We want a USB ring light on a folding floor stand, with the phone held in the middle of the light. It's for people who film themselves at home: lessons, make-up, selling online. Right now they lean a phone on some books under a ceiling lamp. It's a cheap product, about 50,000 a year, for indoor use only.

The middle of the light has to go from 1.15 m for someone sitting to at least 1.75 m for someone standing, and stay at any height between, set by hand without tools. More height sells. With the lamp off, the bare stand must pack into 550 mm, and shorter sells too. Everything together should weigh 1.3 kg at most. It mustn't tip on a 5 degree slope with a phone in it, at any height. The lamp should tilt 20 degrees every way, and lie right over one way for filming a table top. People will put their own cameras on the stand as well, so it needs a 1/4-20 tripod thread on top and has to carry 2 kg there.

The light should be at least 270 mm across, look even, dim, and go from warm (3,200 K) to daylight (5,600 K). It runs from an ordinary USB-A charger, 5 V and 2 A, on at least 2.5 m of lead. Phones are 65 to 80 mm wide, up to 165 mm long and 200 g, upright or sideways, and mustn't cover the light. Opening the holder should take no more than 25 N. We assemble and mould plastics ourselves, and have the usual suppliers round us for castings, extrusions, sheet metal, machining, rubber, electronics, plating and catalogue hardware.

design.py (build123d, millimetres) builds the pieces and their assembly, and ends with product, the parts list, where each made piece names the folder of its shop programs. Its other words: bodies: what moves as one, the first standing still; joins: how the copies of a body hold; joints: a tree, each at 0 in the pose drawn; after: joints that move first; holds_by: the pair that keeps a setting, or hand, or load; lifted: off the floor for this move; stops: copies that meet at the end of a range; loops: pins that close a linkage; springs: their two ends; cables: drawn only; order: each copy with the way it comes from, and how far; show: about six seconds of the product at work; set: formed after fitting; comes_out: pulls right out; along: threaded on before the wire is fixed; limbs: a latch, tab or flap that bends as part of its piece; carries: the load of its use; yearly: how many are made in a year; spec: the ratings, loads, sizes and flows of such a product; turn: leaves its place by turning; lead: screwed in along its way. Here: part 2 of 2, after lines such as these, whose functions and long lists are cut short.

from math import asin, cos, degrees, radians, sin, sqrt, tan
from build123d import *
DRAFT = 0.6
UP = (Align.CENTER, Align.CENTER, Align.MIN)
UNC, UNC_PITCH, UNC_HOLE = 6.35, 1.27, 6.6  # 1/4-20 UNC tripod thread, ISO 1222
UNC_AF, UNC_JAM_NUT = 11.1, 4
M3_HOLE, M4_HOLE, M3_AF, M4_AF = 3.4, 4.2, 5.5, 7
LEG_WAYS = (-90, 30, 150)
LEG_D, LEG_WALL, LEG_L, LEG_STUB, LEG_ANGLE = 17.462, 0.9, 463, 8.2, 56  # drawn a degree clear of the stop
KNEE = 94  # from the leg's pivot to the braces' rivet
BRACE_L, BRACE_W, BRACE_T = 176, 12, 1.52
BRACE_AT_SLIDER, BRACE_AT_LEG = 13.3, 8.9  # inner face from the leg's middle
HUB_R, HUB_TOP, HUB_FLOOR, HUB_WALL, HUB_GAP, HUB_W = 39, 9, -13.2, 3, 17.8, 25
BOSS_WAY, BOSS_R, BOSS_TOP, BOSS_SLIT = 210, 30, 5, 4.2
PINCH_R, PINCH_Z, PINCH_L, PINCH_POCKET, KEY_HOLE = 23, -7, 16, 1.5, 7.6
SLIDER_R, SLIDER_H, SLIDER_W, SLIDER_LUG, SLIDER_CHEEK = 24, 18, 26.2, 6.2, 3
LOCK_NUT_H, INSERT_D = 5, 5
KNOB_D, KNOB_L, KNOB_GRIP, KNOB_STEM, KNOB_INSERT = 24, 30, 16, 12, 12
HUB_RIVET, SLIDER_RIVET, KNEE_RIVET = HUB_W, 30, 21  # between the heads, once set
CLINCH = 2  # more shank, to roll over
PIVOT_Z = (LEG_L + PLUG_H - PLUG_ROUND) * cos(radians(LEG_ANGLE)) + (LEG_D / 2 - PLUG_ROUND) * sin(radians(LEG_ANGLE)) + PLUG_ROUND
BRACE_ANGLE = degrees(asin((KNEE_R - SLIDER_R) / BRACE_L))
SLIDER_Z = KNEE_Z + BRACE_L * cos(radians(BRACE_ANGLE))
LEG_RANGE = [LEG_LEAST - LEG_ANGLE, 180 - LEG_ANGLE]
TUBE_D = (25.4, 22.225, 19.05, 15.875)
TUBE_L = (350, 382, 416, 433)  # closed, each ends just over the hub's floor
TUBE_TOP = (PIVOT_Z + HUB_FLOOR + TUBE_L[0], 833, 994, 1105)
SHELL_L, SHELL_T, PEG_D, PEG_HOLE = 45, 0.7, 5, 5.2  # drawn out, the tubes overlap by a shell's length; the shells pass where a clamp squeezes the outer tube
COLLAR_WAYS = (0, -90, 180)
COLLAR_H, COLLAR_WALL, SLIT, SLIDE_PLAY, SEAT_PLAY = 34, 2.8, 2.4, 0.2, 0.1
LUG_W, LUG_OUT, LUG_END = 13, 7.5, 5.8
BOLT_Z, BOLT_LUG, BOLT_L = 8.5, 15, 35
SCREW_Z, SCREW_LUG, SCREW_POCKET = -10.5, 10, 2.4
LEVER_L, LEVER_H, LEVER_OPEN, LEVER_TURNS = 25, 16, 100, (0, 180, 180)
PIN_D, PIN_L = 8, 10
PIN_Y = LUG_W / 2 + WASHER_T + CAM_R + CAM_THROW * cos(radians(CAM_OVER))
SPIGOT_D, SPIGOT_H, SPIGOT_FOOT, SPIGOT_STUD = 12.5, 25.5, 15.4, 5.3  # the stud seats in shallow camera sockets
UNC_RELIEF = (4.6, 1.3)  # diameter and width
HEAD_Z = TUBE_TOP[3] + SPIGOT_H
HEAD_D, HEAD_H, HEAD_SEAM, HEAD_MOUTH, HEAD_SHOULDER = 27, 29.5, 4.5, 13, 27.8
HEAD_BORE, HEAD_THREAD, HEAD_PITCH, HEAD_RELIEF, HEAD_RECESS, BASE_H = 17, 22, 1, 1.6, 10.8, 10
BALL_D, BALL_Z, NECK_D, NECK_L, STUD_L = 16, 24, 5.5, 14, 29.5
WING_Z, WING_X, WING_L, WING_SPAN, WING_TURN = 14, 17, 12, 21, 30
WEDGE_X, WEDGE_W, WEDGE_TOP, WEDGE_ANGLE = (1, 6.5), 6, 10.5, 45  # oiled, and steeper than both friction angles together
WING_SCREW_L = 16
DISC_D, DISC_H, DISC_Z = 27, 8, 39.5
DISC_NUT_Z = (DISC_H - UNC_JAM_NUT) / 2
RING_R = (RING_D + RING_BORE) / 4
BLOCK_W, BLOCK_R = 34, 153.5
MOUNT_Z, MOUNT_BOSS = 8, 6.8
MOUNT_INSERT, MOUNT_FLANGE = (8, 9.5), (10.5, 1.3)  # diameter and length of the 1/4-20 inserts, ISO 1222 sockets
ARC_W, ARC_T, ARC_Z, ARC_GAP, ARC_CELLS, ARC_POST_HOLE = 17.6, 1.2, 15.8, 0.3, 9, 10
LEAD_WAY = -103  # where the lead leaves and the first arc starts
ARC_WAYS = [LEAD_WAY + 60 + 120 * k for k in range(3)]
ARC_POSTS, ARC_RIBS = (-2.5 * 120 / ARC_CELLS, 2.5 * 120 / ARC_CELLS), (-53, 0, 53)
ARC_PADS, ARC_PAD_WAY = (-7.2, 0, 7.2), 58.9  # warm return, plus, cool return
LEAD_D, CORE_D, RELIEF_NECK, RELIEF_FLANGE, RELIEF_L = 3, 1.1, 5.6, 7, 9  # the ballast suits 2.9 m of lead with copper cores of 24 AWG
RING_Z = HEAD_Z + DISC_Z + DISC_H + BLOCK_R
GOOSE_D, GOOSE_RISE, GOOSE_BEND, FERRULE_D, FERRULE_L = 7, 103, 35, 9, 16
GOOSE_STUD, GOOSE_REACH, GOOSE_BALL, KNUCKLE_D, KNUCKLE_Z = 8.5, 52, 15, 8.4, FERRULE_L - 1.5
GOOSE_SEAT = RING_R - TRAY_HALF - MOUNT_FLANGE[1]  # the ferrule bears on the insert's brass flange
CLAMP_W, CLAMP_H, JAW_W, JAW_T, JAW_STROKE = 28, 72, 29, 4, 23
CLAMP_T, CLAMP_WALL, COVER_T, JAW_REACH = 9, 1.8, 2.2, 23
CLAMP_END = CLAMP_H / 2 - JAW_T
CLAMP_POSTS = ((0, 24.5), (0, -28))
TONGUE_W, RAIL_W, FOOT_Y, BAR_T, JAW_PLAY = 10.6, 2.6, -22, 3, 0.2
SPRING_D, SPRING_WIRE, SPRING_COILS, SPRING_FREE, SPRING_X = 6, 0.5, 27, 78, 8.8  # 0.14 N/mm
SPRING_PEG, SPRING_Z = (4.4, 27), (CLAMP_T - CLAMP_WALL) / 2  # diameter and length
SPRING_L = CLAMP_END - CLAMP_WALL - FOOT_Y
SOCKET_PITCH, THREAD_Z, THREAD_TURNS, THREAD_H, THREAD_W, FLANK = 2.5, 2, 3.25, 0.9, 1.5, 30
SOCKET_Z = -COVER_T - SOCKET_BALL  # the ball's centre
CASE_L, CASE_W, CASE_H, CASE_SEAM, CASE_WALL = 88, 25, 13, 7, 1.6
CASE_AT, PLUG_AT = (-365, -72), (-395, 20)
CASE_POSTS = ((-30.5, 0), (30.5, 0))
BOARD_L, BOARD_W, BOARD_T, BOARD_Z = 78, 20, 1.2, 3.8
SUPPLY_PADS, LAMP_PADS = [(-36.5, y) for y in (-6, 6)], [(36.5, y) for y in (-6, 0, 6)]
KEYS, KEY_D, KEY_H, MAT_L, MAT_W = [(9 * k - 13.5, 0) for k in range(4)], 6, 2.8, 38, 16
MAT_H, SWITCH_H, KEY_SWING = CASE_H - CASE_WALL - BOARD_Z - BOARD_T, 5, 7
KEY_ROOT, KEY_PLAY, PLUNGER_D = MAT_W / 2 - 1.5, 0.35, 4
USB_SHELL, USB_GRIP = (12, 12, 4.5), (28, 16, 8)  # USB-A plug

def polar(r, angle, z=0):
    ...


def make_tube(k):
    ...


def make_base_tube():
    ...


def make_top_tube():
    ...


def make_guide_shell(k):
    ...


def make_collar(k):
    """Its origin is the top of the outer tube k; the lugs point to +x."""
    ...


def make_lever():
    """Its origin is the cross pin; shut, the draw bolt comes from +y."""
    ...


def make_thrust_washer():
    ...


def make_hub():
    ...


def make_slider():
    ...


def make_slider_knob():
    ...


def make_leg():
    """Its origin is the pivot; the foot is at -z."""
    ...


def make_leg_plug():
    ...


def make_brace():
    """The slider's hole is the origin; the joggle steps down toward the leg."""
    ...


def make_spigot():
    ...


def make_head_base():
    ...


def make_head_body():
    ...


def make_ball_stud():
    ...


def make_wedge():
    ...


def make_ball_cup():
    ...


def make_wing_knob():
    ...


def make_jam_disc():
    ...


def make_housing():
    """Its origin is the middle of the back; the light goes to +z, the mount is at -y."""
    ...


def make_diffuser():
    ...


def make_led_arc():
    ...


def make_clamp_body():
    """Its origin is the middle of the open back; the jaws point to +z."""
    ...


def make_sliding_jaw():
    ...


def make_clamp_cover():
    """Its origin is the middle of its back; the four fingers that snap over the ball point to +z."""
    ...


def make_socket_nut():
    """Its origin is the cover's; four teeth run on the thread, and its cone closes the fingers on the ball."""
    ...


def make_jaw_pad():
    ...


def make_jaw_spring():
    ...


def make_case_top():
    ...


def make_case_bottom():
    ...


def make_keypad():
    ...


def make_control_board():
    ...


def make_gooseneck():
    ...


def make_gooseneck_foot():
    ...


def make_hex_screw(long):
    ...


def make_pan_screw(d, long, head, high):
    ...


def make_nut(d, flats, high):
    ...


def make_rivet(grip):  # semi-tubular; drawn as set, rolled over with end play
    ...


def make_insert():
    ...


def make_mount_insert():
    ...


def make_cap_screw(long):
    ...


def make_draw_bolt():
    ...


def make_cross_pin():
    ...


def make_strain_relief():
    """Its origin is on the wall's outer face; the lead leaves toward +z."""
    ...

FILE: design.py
def make_usb_grip():
    with BuildPart() as grip:
        Box(USB_GRIP[0] - RELIEF_L, *USB_GRIP[1:], align=(Align.MAX, Align.CENTER, Align.CENTER))
        fillet(grip.edges().filter_by(Axis.X), 2.4)
        with Locations(Plane.YZ.offset(-USB_GRIP[0])):
            Cone(LEAD_D / 2 + 0.7, RELIEF_FLANGE / 2, RELIEF_L, align=UP)
    return grip.part

def make_usb_shell():
    with BuildPart() as shell:
        Box(*USB_SHELL, align=(Align.MIN, Align.CENTER, Align.CENTER))
        with Locations((USB_SHELL[0], 0, 1)):
            Box(18, 11.4, 1.9, mode=Mode.SUBTRACT)
    return shell.part


# Places. In a leg's or a collar's frame +x points outward; ALONG_Y and AGAINST_Y lay a piece's +z along +y and -y.
ALONG_X, ALONG_Y, AGAINST_Y, OVER = Rot(0, 90, 0), Rot(-90, 0, 0), Rot(90, 0, 0), Rot(180, 0, 0)
LEGS = [Rot(0, 0, way) * Pos(HUB_R, 0, PIVOT_Z) * Rot(0, -LEG_ANGLE, 0) for way in LEG_WAYS]
KNEES = [leg * Pos(0, 0, -KNEE) for leg in LEGS]
LUGS = [Rot(0, 0, way) * Pos(SLIDER_R, 0, SLIDER_Z) for way in LEG_WAYS]
KNOB = LUGS[0] * ALONG_Y * Pos(0, 0, BRACE_AT_SLIDER + BRACE_T)
HUB = Pos(0, 0, PIVOT_Z) * Rot(0, 0, BOSS_WAY)
PINCH = HUB * Pos(PINCH_R, LUG_W / 2, PINCH_Z) * ALONG_Y
TUBES = [Pos(0, 0, top - long) for top, long in zip(TUBE_TOP, TUBE_L)]
COLLARS = [Pos(0, 0, top) * Rot(0, 0, way) for top, way in zip(TUBE_TOP, COLLAR_WAYS)]
BOLTS = [collar * Pos(d / 2 + LUG_OUT, 0, BOLT_Z) for collar, d in zip(COLLARS, TUBE_D)]
SCREWS = [collar * Pos(d / 2 + LUG_OUT, 0, SCREW_Z) for collar, d in zip(COLLARS, TUBE_D)]
LEVERS = [bolt * Pos(0, -PIN_Y) * Rot(0, turn, 0) for bolt, turn in zip(BOLTS, LEVER_TURNS)]
HEAD = Pos(0, 0, HEAD_Z)
WING = HEAD * Pos(0, 0, WING_Z) * ALONG_X * Rot(0, 0, WING_TURN)
RING = Pos(0, MOUNT_Z, RING_Z) * AGAINST_Y
ARCS = [RING * Rot(0, 0, way) * Pos(0, 0, ARC_Z) for way in ARC_WAYS]
RING_RELIEF = RING * Pos(polar(RING_R, LEAD_WAY)) * OVER
GOOSE = Pos(0, 0, RING_Z - GOOSE_SEAT)
GOOSE_END = GOOSE * Pos(0, -GOOSE_REACH, GOOSE_RISE)
CLAMP = GOOSE_END * AGAINST_Y * Pos(0, 0, -SOCKET_Z)
COVER = CLAMP * Pos(0, 0, -COVER_T) * OVER
SPRINGS = [CLAMP * Pos(s * SPRING_X, FOOT_Y, SPRING_Z) * ALONG_Y for s in (-1, 1)]
CASE = Pos(*CASE_AT)
BOARD = CASE * Pos(0, 0, BOARD_Z)
KEYPAD = BOARD * Pos(0, 0, BOARD_T)
CASE_RELIEFS = [CASE * Rot(0, 0, turn) * Pos(CASE_L / 2, 0, CASE_SEAM) * ALONG_X for turn in (0, 180)]
USB = Pos(*PLUG_AT, USB_GRIP[2] / 2)

if __name__ == "__main__":
    leg, plug, brace, lever, washer, pad = make_leg(), make_leg_plug(), make_brace(), make_lever(), make_thrust_washer(), make_jaw_pad()
    shells, arc, relief, spring = [make_guide_shell(k) for k in (1, 2, 3)], make_led_arc(), make_strain_relief(), make_jaw_spring()
    short_screw, long_screw = make_pan_screw(2.2, 6.5, 4.2, 1.8), make_pan_screw(2.2, 8, 4.2, 1.8)
    assembly = Compound(children=[
        TUBES[0] * Rot(0, 0, BOSS_WAY) * make_base_tube(),  # Base tube-1
        HUB * make_hub(),  # Hub-1
        PINCH * make_cap_screw(PINCH_L),  # Hub screw-1
        PINCH * Pos(0, 0, PINCH_POCKET - LUG_W - 0.05) * OVER * Rot(0, 0, 30) * make_nut(4, M4_AF, 3.2),  # Hub nut-1
        Pos(0, 0, SLIDER_Z) * Rot(0, 0, LEG_WAYS[0]) * make_slider(),  # Slider-1
        LUGS[0] * AGAINST_Y * Pos(0, 0, SLIDER_RIVET / 2) * make_pan_screw(4, 40, 8, 3.1),  # Slider bolt-1
        LUGS[0] * AGAINST_Y * Pos(0, 0, SLIDER_W / 2 - LOCK_NUT_H - 0.2) * make_nut(4, M4_AF, LOCK_NUT_H),  # Lock nut-1
        KNOB * make_slider_knob(),  # Slider knob-1
        KNOB * OVER * make_insert(),  # Knob insert-1
        *[at * leg for at in LEGS],  # Leg
        *[at * end * plug for at in LEGS for end in (Pos(0, 0, LEG_STUB), Pos(0, 0, -LEG_L) * OVER)],  # Leg plug
        *[at * Rot(0, 90 - BRACE_ANGLE, 0) * side * Pos(0, 0, BRACE_AT_SLIDER) * brace for at in LUGS for side in (ALONG_Y, AGAINST_Y)],  # Brace
        *[at * ALONG_Y * Pos(0, 0, HUB_RIVET / 2) * make_rivet(HUB_RIVET) for at in LEGS],  # Hub rivet
        *[at * ALONG_Y * Pos(0, 0, KNEE_RIVET / 2) * make_rivet(KNEE_RIVET) for at in KNEES],  # Knee rivet
        *[at * ALONG_Y * Pos(0, 0, SLIDER_RIVET / 2) * make_rivet(SLIDER_RIVET) for at in LUGS[1:]],  # Slider rivet
        TUBES[1] * make_tube(1),  # Second tube-1
        TUBES[2] * make_tube(2),  # Third tube-1
        TUBES[3] * make_top_tube(),  # Top tube-1
        *[TUBES[1] * Rot(0, 0, turn) * shells[0] for turn in (0, 180)],  # Large guide shell
        *[TUBES[2] * Rot(0, 0, turn) * shells[1] for turn in (0, 180)],  # Middle guide shell
        *[TUBES[3] * Rot(0, 0, turn) * shells[2] for turn in (0, 180)],  # Small guide shell
        COLLARS[0] * make_collar(0),  # Large collar-1
        COLLARS[1] * make_collar(1),  # Middle collar-1
        COLLARS[2] * make_collar(2),  # Small collar-1
        *[at * AGAINST_Y * Pos(0, 0, LUG_W / 2) * make_pan_screw(3, 14, 5.6, 2.4) for at in SCREWS],  # Collar screw
        *[at * ALONG_Y * Pos(0, 0, LUG_W / 2 - SCREW_POCKET) * Rot(0, 0, 30) * make_nut(3, M3_AF, 2.4) for at in SCREWS],  # Collar nut
        *[at * ALONG_Y * Pos(0, 0, BOLT_L - PIN_Y - 3) * make_draw_bolt() for at in BOLTS],  # Draw bolt
        *[at * ALONG_Y * Pos(0, 0, LUG_W / 2) * Rot(0, 0, 30) * make_nut(4, M4_AF, LOCK_NUT_H) for at in BOLTS],  # Adjusting nut
        *[at * AGAINST_Y * Pos(0, 0, LUG_W / 2) * washer for at in BOLTS],  # Thrust washer
        *[at * make_cross_pin() for at in LEVERS],  # Cross pin
        *[at * lever for at in LEVERS],  # Lever
        Pos(0, 0, TUBE_TOP[3]) * make_spigot(),  # Spigot-1
        HEAD * make_head_base(),  # Head base-1
        HEAD * make_head_body(),  # Head body-1
        HEAD * make_wedge(),  # Wedge-1
        HEAD * make_ball_cup(),  # Ball cup-1
        WING * Pos(0, 0, WEDGE_X[1] + WING_SCREW_L) * make_hex_screw(WING_SCREW_L),  # Head screw-1
        WING * Pos(0, 0, WING_X) * make_wing_knob(),  # Wing knob-1
        HEAD * Pos(0, 0, BALL_Z) * make_ball_stud(),  # Ball stud-1
        HEAD * Pos(0, 0, DISC_Z) * make_jam_disc(),  # Jam disc-1
        HEAD * Pos(0, 0, DISC_Z + DISC_NUT_Z) * make_nut(UNC, UNC_AF, UNC_JAM_NUT),  # Jam nut-1
        RING * make_housing(),  # Housing-1
        *[at * make_mount_insert() for at in (Pos(0, 0, RING_Z - BLOCK_R) * OVER, GOOSE)],  # Mount nut
        *[at * arc for at in ARCS],  # LED arc
        *[at * Pos(polar(RING_R, a, ARC_T)) * short_screw for at in ARCS for a in ARC_POSTS],  # Arc screw
        RING * make_diffuser(),  # Diffuser-1
        GOOSE * make_gooseneck_foot(),  # Gooseneck foot-1
        GOOSE * make_gooseneck(),  # Gooseneck-1
        COVER * make_socket_nut(),  # Socket nut-1
        COVER * make_clamp_cover(),  # Clamp cover-1
        CLAMP * make_clamp_body(),  # Clamp body-1
        CLAMP * make_sliding_jaw(),  # Sliding jaw-1
        *[at * spring for at in SPRINGS],  # Jaw spring
        *[CLAMP * Rot(0, 0, turn) * Pos(0, -CLAMP_END) * Rot(DRAFT - 90, 0, 0) * Pos(0, -(CLAMP_T + JAW_REACH) / 2) * pad for turn in (0, 180)],  # Jaw pad

        *[CLAMP * Pos(x, y, -COVER_T) * OVER * long_screw for x, y in CLAMP_POSTS],  # Cover screw
        CASE * Pos(0, 0, CASE_SEAM) * OVER * make_case_bottom(),  # Case bottom-1
        BOARD * make_control_board(),  # Control board-1
        KEYPAD * make_keypad(),  # Keypad-1
        CASE * Pos(0, 0, CASE_SEAM) * make_case_top(),  # Case top-1
        *[BOARD * Pos(x, y, -CASE_WALL) * OVER * long_screw for x, y in CASE_POSTS],  # Case screw
        *[at * relief for at in (RING_RELIEF, *CASE_RELIEFS)],  # Strain relief
        USB * make_usb_grip(),  # USB grip-1
        USB * make_usb_shell(),  # USB shell-1
    ])


def point(place, *local):
    return tuple((place * Pos(*local or (0, 0, 0))).position)


def way(place, *local):
    return tuple(Vector(point(place, *local)) - place.position)


def copies(name, *numbers):
    return [f"{name}-{n}" for n in numbers]


def one(*names):
    return [f"{name}-1" for name in names]


def put(names, side, travel):
    return {"put": names, "from": side, "travel": travel}


def made(material, finish, *names, **more):
    return {name: {"folder": name.lower().replace(" ", "_"), "material": material, "finish": finish, **more} for name in names}


def thread(male, d, pitch, start, end):
    return {"male": male, "d": d, "pitch": pitch, "from": (0, 0, start), "to": (0, 0, end)}


def core(body, *points):
    return {"d": CORE_D, "finish": "black rubber", "through": [[body, at, heading] for at, heading in points]}


def arc_pad(k, end, offset):
    return point(ARCS[k], *polar(RING_R + offset, end * ARC_PAD_WAY))


ABOVE, BELOW, FRONT, BACK = (0, 0, 1), (0, 0, -1), (0, -1, 0), (0, 1, 0)
TUBE_NAMES = one("Base tube", "Second tube", "Third tube", "Top tube")
COLLAR_NAMES = one("Large collar", "Middle collar", "Small collar")
SHELL_NAMES = [copies(f"{size} guide shell", 1, 2) for size in ("Large", "Middle", "Small")]
LOCKS = [[COLLAR_NAMES[k], *[f"{name}-{k + 1}" for name in ("Collar screw", "Collar nut", "Thrust washer")]] for k in range(3)]
STAGES = ("frame", "stage 1", "stage 2", "stage 3")
STAGE_RANGES = [[TUBE_TOP[k] + drop - TUBE_TOP[k + 1], TUBE_TOP[k] - SHELL_L - TUBE_TOP[k + 1] + TUBE_L[k + 1]] for k, drop in enumerate((COLLAR_H, COLLAR_H, COLLAR_H / 2))]
GOOSENECK = {"bought": "gooseneck 7 mm x 150, sleeved, 1/4-20 stud and 15 mm ball end, ordered to hold 0.6 N m", "material": "steel", "finish": "black plastic"}
LEAD_HANGS = [(-35, 25, 1060), (-41, 15, 900), (-46, 5, 750), (-56, -5, 600), (-63, -15, 440), (-66, -30, 240), (-82, -40, 150), (-130, -50, 70), (-178, -60, 37), (-237, -66, 20), (-280, -70, 5)]

product = {
    "name": "Ring light on a telescoping stand",
    "yearly": 50000,
    "pieces": {
        **made("aluminium 6063-T6", "black anodised", "Base tube", "Second tube", "Third tube", "Leg"),
        **made("aluminium 6063-T6", "black anodised", "Top tube", set=True),
        **made("PA6-GF30", "#262628 plastic", "Large collar", "Middle collar", "Small collar", "Lever"),
        **made("PA6-GF30", "black plastic", "Hub", "Slider", "Slider knob", "Wing knob", "Ball cup"),
        **made("PA6", "black plastic", "Large guide shell", "Middle guide shell", "Small guide shell"),
        **made("acetal (POM)", "black plastic", "Thrust washer"),
        **made("TPE", "black rubber", "Leg plug"),
        **made("steel DC01", "black paint", "Brace"),
        **made("aluminium 6061-T6", "aluminium", "Spigot", threads=[thread(True, UNC, UNC_PITCH, SPIGOT_H + UNC_RELIEF[1], SPIGOT_H + SPIGOT_STUD)]),
        **made("aluminium 6061-T6", "black anodised", "Head base", threads=[thread(False, UNC, UNC_PITCH, 0, BASE_H), thread(True, HEAD_THREAD, HEAD_PITCH, HEAD_SEAM + HEAD_RELIEF, BASE_H)]),
        **made("aluminium 6061-T6", "black anodised", "Head body", threads=[thread(False, HEAD_THREAD, HEAD_PITCH, HEAD_SEAM, HEAD_RECESS - HEAD_RELIEF)]),
        **made("cold-heading steel C10C", "nickel", "Ball stud", threads=[thread(True, UNC, UNC_PITCH, NECK_L, STUD_L)]),
        **made("sintered steel", "steel", "Wedge"),
        **made("ABS", "black plastic", "Jam disc", "Housing", "Clamp body", "Clamp cover", "Socket nut", "Sliding jaw", "Case top", "Case bottom"),
        **made("PC", "white plastic", "Diffuser"),
        **made("rubber EPDM", "black rubber", "Jaw pad"),
        **made("silicone", "dark grey rubber", "Keypad"),
        **made("spring steel", "steel", "Jaw spring"),
        **made("FR4", "white plastic", "LED arc"),
        **made("FR4", "green plastic", "Control board"),
        "Hub screw": {"bought": f"ISO4762 M4x{PINCH_L}", "finish": "blackened steel"},
        "Hub nut": {"bought": "ISO4032 M4"},
        "Slider bolt": {"bought": "ISO7045 M4x40"},
        "Lock nut": {"bought": "ISO10511 M4"},
        "Knob insert": {"bought": f"INSERT M4x{KNOB_INSERT}"},
        **{name: {"bought": f"semi-tubular rivet 4 x {grip + CLINCH}, oval head, steel, grips {grip}", "material": "zinc steel", "finish": "zinc steel", "set": True}
           for name, grip in (("Hub rivet", HUB_RIVET), ("Knee rivet", KNEE_RIVET), ("Slider rivet", SLIDER_RIVET))},
        "Collar screw": {"bought": "ISO7045 M3x14"},
        "Collar nut": {"bought": "ISO4032 M3"},
        "Draw bolt": {"bought": f"ROD M4x{BOLT_L}"},
        "Adjusting nut": {"bought": "ISO10511 M4"},
        "Head screw": {"bought": f"ISO4017 M4x{WING_SCREW_L}"},
        "Arc screw": {"bought": "TAPPING 2.2x6.5"},
        "Cover screw": {"bought": "TAPPING 2.2x8"},
        "Case screw": {"bought": "TAPPING 2.2x8"},
        "Cross pin": {"bought": "cross dowel barrel nut M4, 8 x 10, steel", "material": "steel", "finish": "blackened steel", "grams": 3.2,
                      "threads": [{"male": False, "d": 4, "pitch": 0.7, "from": (0, -PIN_D / 2, 0), "to": (0, PIN_D / 2, 0)}]},
        "Jam nut": {"bought": "hexagon jam nut 1/4-20 UNC", "material": "steel", "finish": "zinc steel", "grams": 2.4, "threads": [thread(False, UNC, UNC_PITCH, 0, UNC_JAM_NUT)]},
        "Mount nut": {"bought": "heat-set insert 1/4-20 UNC, flanged, knurled, for an 8 mm hole, 9.5 long", "material": "brass", "finish": "brass", "grams": 1.9,
                      "threads": [thread(False, UNC, UNC_PITCH, 0, -MOUNT_INSERT[1])]},
        "Gooseneck": {**GOOSENECK, "grams": 31},
        "Gooseneck foot": {**GOOSENECK, "grams": 9, "threads": [thread(True, UNC, UNC_PITCH, 0, -GOOSE_STUD)]},
        "Strain relief": {"bought": "strain relief grommet, moulded on a 3 mm cable", "material": "TPE", "finish": "black rubber", "grams": 0.4},
        # One plug, bought on its lead
        "USB grip": {"bought": "USB plug, USB-A, moulded on a 3 mm cable, 2 A", "material": "pvc", "finish": "black plastic", "grams": 4},
        "USB shell": {"bought": "USB plug, USB-A, moulded on a 3 mm cable, 2 A", "material": "stainless steel 304", "finish": "nickel", "grams": 1.3},
    },
    "bodies": {
        "frame": one("Base tube", "Hub", "Hub screw", "Hub nut") + copies("Hub rivet", 1, 2, 3) + LOCKS[0],
        "slider": one("Slider", "Slider bolt", "Lock nut") + copies("Slider rivet", 1, 2),
        "slider knob": one("Slider knob", "Knob insert"),
        **{f"leg {n}": [f"Leg-{n}", f"Knee rivet-{n}", *copies("Leg plug", 2 * n - 1, 2 * n)] for n in (1, 2, 3)},
        **{f"braces {n}": copies("Brace", 2 * n - 1, 2 * n) for n in (1, 2, 3)},
        **{f"draw bolt {n}": [f"{name}-{n}" for name in ("Draw bolt", "Cross pin", "Adjusting nut")] for n in (1, 2, 3)},
        **{f"lever {n}": [f"Lever-{n}"] for n in (1, 2, 3)},
        "stage 1": [TUBE_NAMES[1], *SHELL_NAMES[0], *LOCKS[1]],
        "stage 2": [TUBE_NAMES[2], *SHELL_NAMES[1], *LOCKS[2]],
        "stage 3": [TUBE_NAMES[3], *SHELL_NAMES[2], *one("Spigot", "Head base", "Head body", "Wedge", "Ball cup")],
        "wing screw": one("Head screw", "Wing knob"),
        "jam disc": one("Jam disc", "Jam nut"),
        "lamp": one("Ball stud", "Housing", "Diffuser", "Gooseneck foot", "Strain relief") + copies("Mount nut", 1, 2) + copies("LED arc", 1, 2, 3) + copies("Arc screw", *range(1, 7)),
        "gooseneck": one("Gooseneck"),
        "socket nut": one("Socket nut"),
        "clamp": one("Clamp cover", "Clamp body", "Jaw pad") + copies("Cover screw", 1, 2) + copies("Jaw spring", 1, 2),
        "jaw": ["Sliding jaw-1", "Jaw pad-2"],
    },
    "joins": [
        ["Hub-1", "Base tube-1", "clamp"], ["Hub-1", "Base tube-1", "snap"], *[[COLLAR_NAMES[k], TUBE_NAMES[k], "clamp"] for k in range(3)],
        ["Head base-1", "Head body-1", "glue"], *[[f"Draw bolt-{n}", f"Cross pin-{n}", "glue"] for n in (1, 2, 3)],  # thread lock
        ["Spigot-1", "Top tube-1", "crimp"], *[[f"Mount nut-{n}", "Housing-1", "press"] for n in (1, 2)],
        *[[f"Leg plug-{n}", f"Leg-{(n + 1) // 2}", "press"] for n in range(1, 7)],
        ["Slider knob-1", "Knob insert-1", "overmould"], ["Wing knob-1", "Head screw-1", "overmould"], ["Jam disc-1", "Jam nut-1", "overmould"],
        ["Diffuser-1", "Housing-1", "snap"], ["Strain relief-1", "Housing-1", "snap"], ["Jaw pad-1", "Clamp body-1", "glue"], ["Jaw pad-2", "Sliding jaw-1", "glue"],
    ],
    "joints": [
        # Slider and collars are drawn as moulded, with their sliding play; knob and shut cams narrow their slits by about 1 mm onto the tubes
        {"name": "slider", "type": "slide", "on": "frame", "moves": "slider", "at": (0, 0, SLIDER_Z), "axis": ABOVE, "holds_by": ["Slider-1", "Base tube-1"]},
        {"name": "slider knob", "type": "screw", "on": "slider", "moves": "slider knob", "at": point(KNOB), "axis": way(KNOB, 0, 0, 1), "pitch": 0.7, "range": [0, 16 * 360], "comes_out": True},
        {"name": "leg 1", "type": "hinge", "on": "frame", "moves": "leg 1", "at": point(LEGS[0]), "axis": way(LEGS[0], 0, -1, 0), "range": LEG_RANGE, "lifted": True, "after": {"slider knob": 360}},
        *[{"name": f"leg {k + 1}", "type": "hinge", "on": "frame", "moves": f"leg {k + 1}", "at": point(LEGS[k]), "axis": way(LEGS[k], 0, -1, 0)} for k in (1, 2)],
        *[{"name": f"braces {k + 1}", "type": "hinge", "on": "slider", "moves": f"braces {k + 1}", "at": point(at), "axis": way(at, 0, -1, 0)} for k, at in enumerate(LUGS)],
        *[{"name": f"draw bolt {k + 1}", "type": "hinge", "on": STAGES[k], "moves": f"draw bolt {k + 1}", "at": point(at), "axis": way(at, 0, 1, 0),
           "after": {f"lever {k + 1}": LEVER_OPEN}, "holds_by": [f"Adjusting nut-{k + 1}", COLLAR_NAMES[k]]} for k, at in enumerate(BOLTS)],
        *[{"name": f"lever {k + 1}", "type": "hinge", "on": f"draw bolt {k + 1}", "moves": f"lever {k + 1}", "at": point(at), "axis": way(at, 0, 0, -1), "range": [0, LEVER_OPEN],
           "holds_by": [f"Lever-{k + 1}", f"Thrust washer-{k + 1}"]} for k, at in enumerate(LEVERS)],
        *[{"name": STAGES[k + 1], "type": "turn-slide", "on": STAGES[k], "moves": STAGES[k + 1], "at": point(at), "axis": ABOVE, "range": {"slide": STAGE_RANGES[k], "turn": [-180, 180]},
           "after": {f"lever {k + 1}": LEVER_OPEN}, "holds_by": [COLLAR_NAMES[k], TUBE_NAMES[k + 1]]} for k, at in enumerate(COLLARS)],
        {"name": "wing screw", "type": "screw", "on": "stage 3", "moves": "wing screw", "at": point(WING), "axis": (1, 0, 0), "pitch": 0.7, "range": [0, 11 * 360], "comes_out": True},
        {"name": "head", "type": "ball", "on": "stage 3", "moves": "lamp", "at": point(HEAD, 0, 0, BALL_Z), "axis": ABOVE, "range": {"tilt": [-30, 30], "lean": [-30, 90], "turn": [-180, 180]},
         "after": {"wing screw": 360}, "holds_by": ["Ball cup-1", "Ball stud-1"]},
        {"name": "jam disc", "type": "screw", "on": "lamp", "moves": "jam disc", "at": point(HEAD, 0, 0, DISC_Z), "axis": BELOW, "pitch": UNC_PITCH, "range": [0, 2.4 * 360]},  # down to the end of the stud's thread
        # The gooseneck bends along its whole length, and so can be led round to any side
        {"name": "gooseneck", "type": "ball", "on": "lamp", "moves": "gooseneck", "at": point(GOOSE, 0, 0, KNUCKLE_Z), "axis": ABOVE, "range": {"tilt": [-45, 45], "lean": [-80, 80], "turn": [-180, 180]},
         "holds_by": ["Gooseneck foot-1", "Gooseneck-1"]},
        {"name": "clamp", "type": "ball", "on": "gooseneck", "moves": "clamp", "at": point(GOOSE_END), "axis": FRONT, "range": {"tilt": [-18, 18], "lean": [-18, 18], "turn": [-180, 180]},
         "after": {"socket nut": 90}, "holds_by": ["Clamp cover-1", "Gooseneck-1"]},
        {"name": "socket nut", "type": "screw", "on": "clamp", "moves": "socket nut", "at": point(GOOSE_END), "axis": BACK, "pitch": SOCKET_PITCH, "range": [0, THREAD_TURNS * 360], "comes_out": True},
        {"name": "jaw", "type": "slide", "on": "clamp", "moves": "jaw", "at": point(CLAMP), "axis": ABOVE, "range": [0, JAW_STROKE]},
    ],
    "loops": [{"between": [f"braces {k + 1}", f"leg {k + 1}"], "at": point(at), "axis": way(at, 0, 1, 0)} for k, at in enumerate(KNEES)],
    "stops": [
        {"joint": "leg 1", "at": LEG_RANGE[0], "between": ["Leg-1", "Hub-1"]}, {"joint": "leg 1", "at": LEG_RANGE[1], "between": ["Leg-1", "Slider-1"]},
        *[{"joint": f"lever {n}", "at": end, "between": [f"Lever-{n}", f"Draw bolt-{n}"]} for n in (1, 2, 3) for end in (0, LEVER_OPEN)],
        *[{"joint": f"{STAGES[k + 1]}.slide", "at": STAGE_RANGES[k][0], "between": [upper, COLLAR_NAMES[k]]} for k, upper in enumerate(COLLAR_NAMES[1:] + ["Spigot-1"])],
        *[{"joint": f"{STAGES[k + 1]}.slide", "at": STAGE_RANGES[k][1], "between": [SHELL_NAMES[k][0], COLLAR_NAMES[k]]} for k in range(3)],
        *[{"joint": "jaw", "at": end, "between": ["Sliding jaw-1", "Clamp body-1"]} for end in (0, JAW_STROKE)],
    ],
    "limbs": [{"name": f"{name} key", "of": "Keypad-1", "box": [(x - 4, -KEY_ROOT, SWITCH_H), (x + 4, KEY_ROOT, CASE_H)], "at": point(KEYPAD, x, KEY_ROOT, MAT_H - 0.5), "axis": (1, 0, 0), "range": [0, KEY_SWING]}
              for name, (x, _) in zip(("power", "colour", "brighter", "dimmer"), KEYS)],
    "springs": [{"copy": f"Jaw spring-{k + 1}", "from": ["jaw", point(at)], "to": ["clamp", point(at, 0, 0, SPRING_L)]} for k, at in enumerate(SPRINGS)],
    "cables": [
        {"d": LEAD_D, "finish": "black rubber", "through": [
            ["lamp", point(RING_RELIEF, 0, 0, -3), BACK], ["lamp", point(RING_RELIEF, 0, 0, RELIEF_L), BACK], ["lamp", point(RING_RELIEF, -1, 40, 22), BELOW],
            *[["frame", at, tuple((Vector(b) - Vector(a)).normalized())] for a, at, b in zip([point(RING_RELIEF)] + LEAD_HANGS, LEAD_HANGS, LEAD_HANGS[1:] + [point(CASE_RELIEFS[0])])],
            *[["frame", point(CASE_RELIEFS[0], 0, 0, z), (-1, 0, 0)] for z in (RELIEF_L, -3)]]},
        {"d": LEAD_D, "finish": "black rubber", "through": [
            *[["frame", point(CASE_RELIEFS[1], 0, 0, z), (-1, 0, 0)] for z in (-3, RELIEF_L)],
            ["frame", (PLUG_AT[0] - 75, (PLUG_AT[1] + CASE_AT[1]) / 2, LEAD_D / 2), BACK], ["frame", point(USB, -USB_GRIP[0], 0, 0), (1, 0, 0)]]},
        *[core("frame", (point(CASE_RELIEFS[k], 0, 0, -3), way(CASE_RELIEFS[k], 0, 0, -1)), (point(BOARD, x, y, BOARD_T), BELOW)) for k, pads in enumerate((LAMP_PADS, SUPPLY_PADS)) for x, y in pads],
        *[core("lamp", (point(RING_RELIEF, 0, 0, -3), FRONT), (arc_pad(0, -1, offset), FRONT)) for offset in ARC_PADS],
        # The last arc is joined to the first too, so that the lead feeds both ends of the ring
        *[core("lamp", (arc_pad(k, 1, offset), BACK), (arc_pad(k + 1, -1, offset), FRONT)) for k in (-1, 0, 1) for offset in ARC_PADS],
    ],
    "order": [
        {"put": one("Base tube")}, put(one("Slider"), BELOW, 130),
        # A wedge spreads the hub's lugs by 3.5 mm while its pegs pass the end of the tube
        put(one("Hub"), BELOW, 30), put(one("Hub nut"), ABOVE, 25), put(one("Hub screw"), way(PINCH, 0, 0, 1), 60),
        put(one("Lock nut"), way(KNOB, 0, 0, -1), 10),
        *[step for n, at in enumerate(LEGS, 1) for step in (
            {"group": f"leg {n}", "steps": [{"put": [f"Leg-{n}"]}, put([f"Leg plug-{2 * n - 1}"], way(at, 0, 0, 1), 10), put([f"Leg plug-{2 * n}"], way(at, 0, 0, -1), 10)]},
            put([f"@leg {n}"], way(at, 0, 0, -1), 30), put([f"Hub rivet-{n}"], way(at, 0, 1, 0), 30),
            put([f"Brace-{2 * n - 1}"], way(at, 0, 1, 0), 10), put([f"Brace-{2 * n}"], way(at, 0, -1, 0), 10), put([f"Knee rivet-{n}"], way(at, 0, 1, 0), 25))],
        *[put([f"Slider rivet-{k}"], way(LUGS[k], 0, 1, 0), 35) for k in (1, 2)], put(one("Slider bolt"), way(KNOB, 0, 0, -1), 45),
        {"group": "knob", "steps": [{"put": one("Knob insert")}, put(one("Slider knob"), way(KNOB, 0, 0, 1), 15)]}, put(["@knob"], way(KNOB, 0, 0, 1), 15),
        # The spigot is pressed and crimped into the bare top tube, on an anvil; each collar goes on from its inner tube's foot
        *[step for k, at in enumerate(COLLARS) for step in (
            {"group": f"tube {k + 2}", "steps": [
                *([{"put": one("Spigot")}, put(one("Top tube"), BELOW, 25)] if k == 2 else [{"put": [TUBE_NAMES[k + 1]]}]),
                put([COLLAR_NAMES[k]], BELOW, 360), put(SHELL_NAMES[k][:1], (1, 0, 0), 15), put(SHELL_NAMES[k][1:], (-1, 0, 0), 15)]},
            put([f"@tube {k + 2}"], ABOVE, 360), put([f"Collar nut-{k + 1}"], way(at, 0, 1, 0), 10), put([f"Collar screw-{k + 1}"], way(at, 0, -1, 0), 20),
            {"group": f"lever {k + 1}", "steps": [
                {"put": [f"Lever-{k + 1}"]}, put([f"Cross pin-{k + 1}"], ABOVE, 15), put([f"Draw bolt-{k + 1}"], way(at, 0, 1, 0), 15), put([f"Thrust washer-{k + 1}"], way(at, 0, 1, 0), 30)]},
            put([f"@lever {k + 1}"], way(at, 0, -1, 0), 25), put([f"Adjusting nut-{k + 1}"], way(at, 0, 1, 0), 10))],
        {"group": "head", "steps": [
            {"put": one("Head body")}, put(one("Ball stud"), BELOW, 60), put(one("Ball cup"), BELOW, 20), put(one("Wedge"), BELOW, 15), put(one("Head base"), BELOW, 10),
            {"group": "wing", "steps": [{"put": one("Head screw")}, put(one("Wing knob"), (1, 0, 0), 15)]}, put(["@wing"], (1, 0, 0), 10),
            {"group": "disc", "steps": [{"put": one("Jam nut")}, put(one("Jam disc"), ABOVE, 10)]}, put(["@disc"], ABOVE, 25)]},
        put(["@head"], ABOVE, 10),
        {"group": "ring", "steps": [
            {"put": one("Housing")}, put(["Mount nut-1"], BELOW, 15), put(["Mount nut-2"], ABOVE, 15), put(one("Strain relief"), BACK, 10), put(copies("LED arc", 1, 2, 3), FRONT, 10),
            put(copies("Arc screw", *range(1, 7)), FRONT, 12), put(one("Diffuser"), FRONT, 10)]},
        put(["@ring"], ABOVE, 20),
        {"group": "clamp", "steps": [
            {"group": "jaw", "steps": [{"put": one("Sliding jaw")}, put(copies("Jaw spring", 1, 2), ABOVE, 30)]},
            {"put": one("Clamp body")}, put(["@jaw"], BACK, 25), put(one("Clamp cover"), BACK, 10),
            put(copies("Cover screw", 1, 2), BACK, 10), put(["Jaw pad-1"], ABOVE, 10), put(["Jaw pad-2"], BELOW, 10)]},
        {"group": "holder", "steps": [{"put": one("Gooseneck foot", "Gooseneck")}, {"put": one("Socket nut"), "along": "Gooseneck-1"},
                                      {**put(["@clamp"], FRONT, 15), "lead": SOCKET_PITCH, "at": point(GOOSE_END)}]},
        put(["@holder"], ABOVE, 10),
        {"group": "controller", "steps": [
            {"put": one("Case bottom")}, put(one("Control board"), ABOVE, 10), put(copies("Strain relief", 2, 3), ABOVE, 10), put(one("Keypad"), ABOVE, 10),
            put(one("Case top"), ABOVE, 10), put(copies("Case screw", 1, 2), BELOW, 10)]},
        put(["@controller"], ABOVE, 20), put(one("USB grip", "USB shell"), ABOVE, 20),
    ],
    "show": [
        {"move": {"lever 3": LEVER_OPEN}, "seconds": 0.6}, {"move": {"stage 3.slide": 170}, "seconds": 1.2}, {"move": {"lever 3": 0}, "seconds": 0.5},
        {"move": {"wing screw": 360, "socket nut": 90, "jaw": JAW_STROKE}, "seconds": 0.7}, {"move": {"head.lean": -15, "clamp.turn": 90}, "seconds": 1.2}, {"move": {"wing screw": 0, "socket nut": 0, "jaw": 0}, "seconds": 0.6},
        {"light": True, "seconds": 1.5},
    ],
    "carries": [{"on": ["Spigot-1"], "newtons": 25}, {"on": ["Jaw pad-1"], "newtons": 2}],
    "spec": {"volts": 5, "watts": 9.1, "mates": [["Spigot-1", "1/4-20"], ["Ball stud-1", "1/4-20"]]},
}
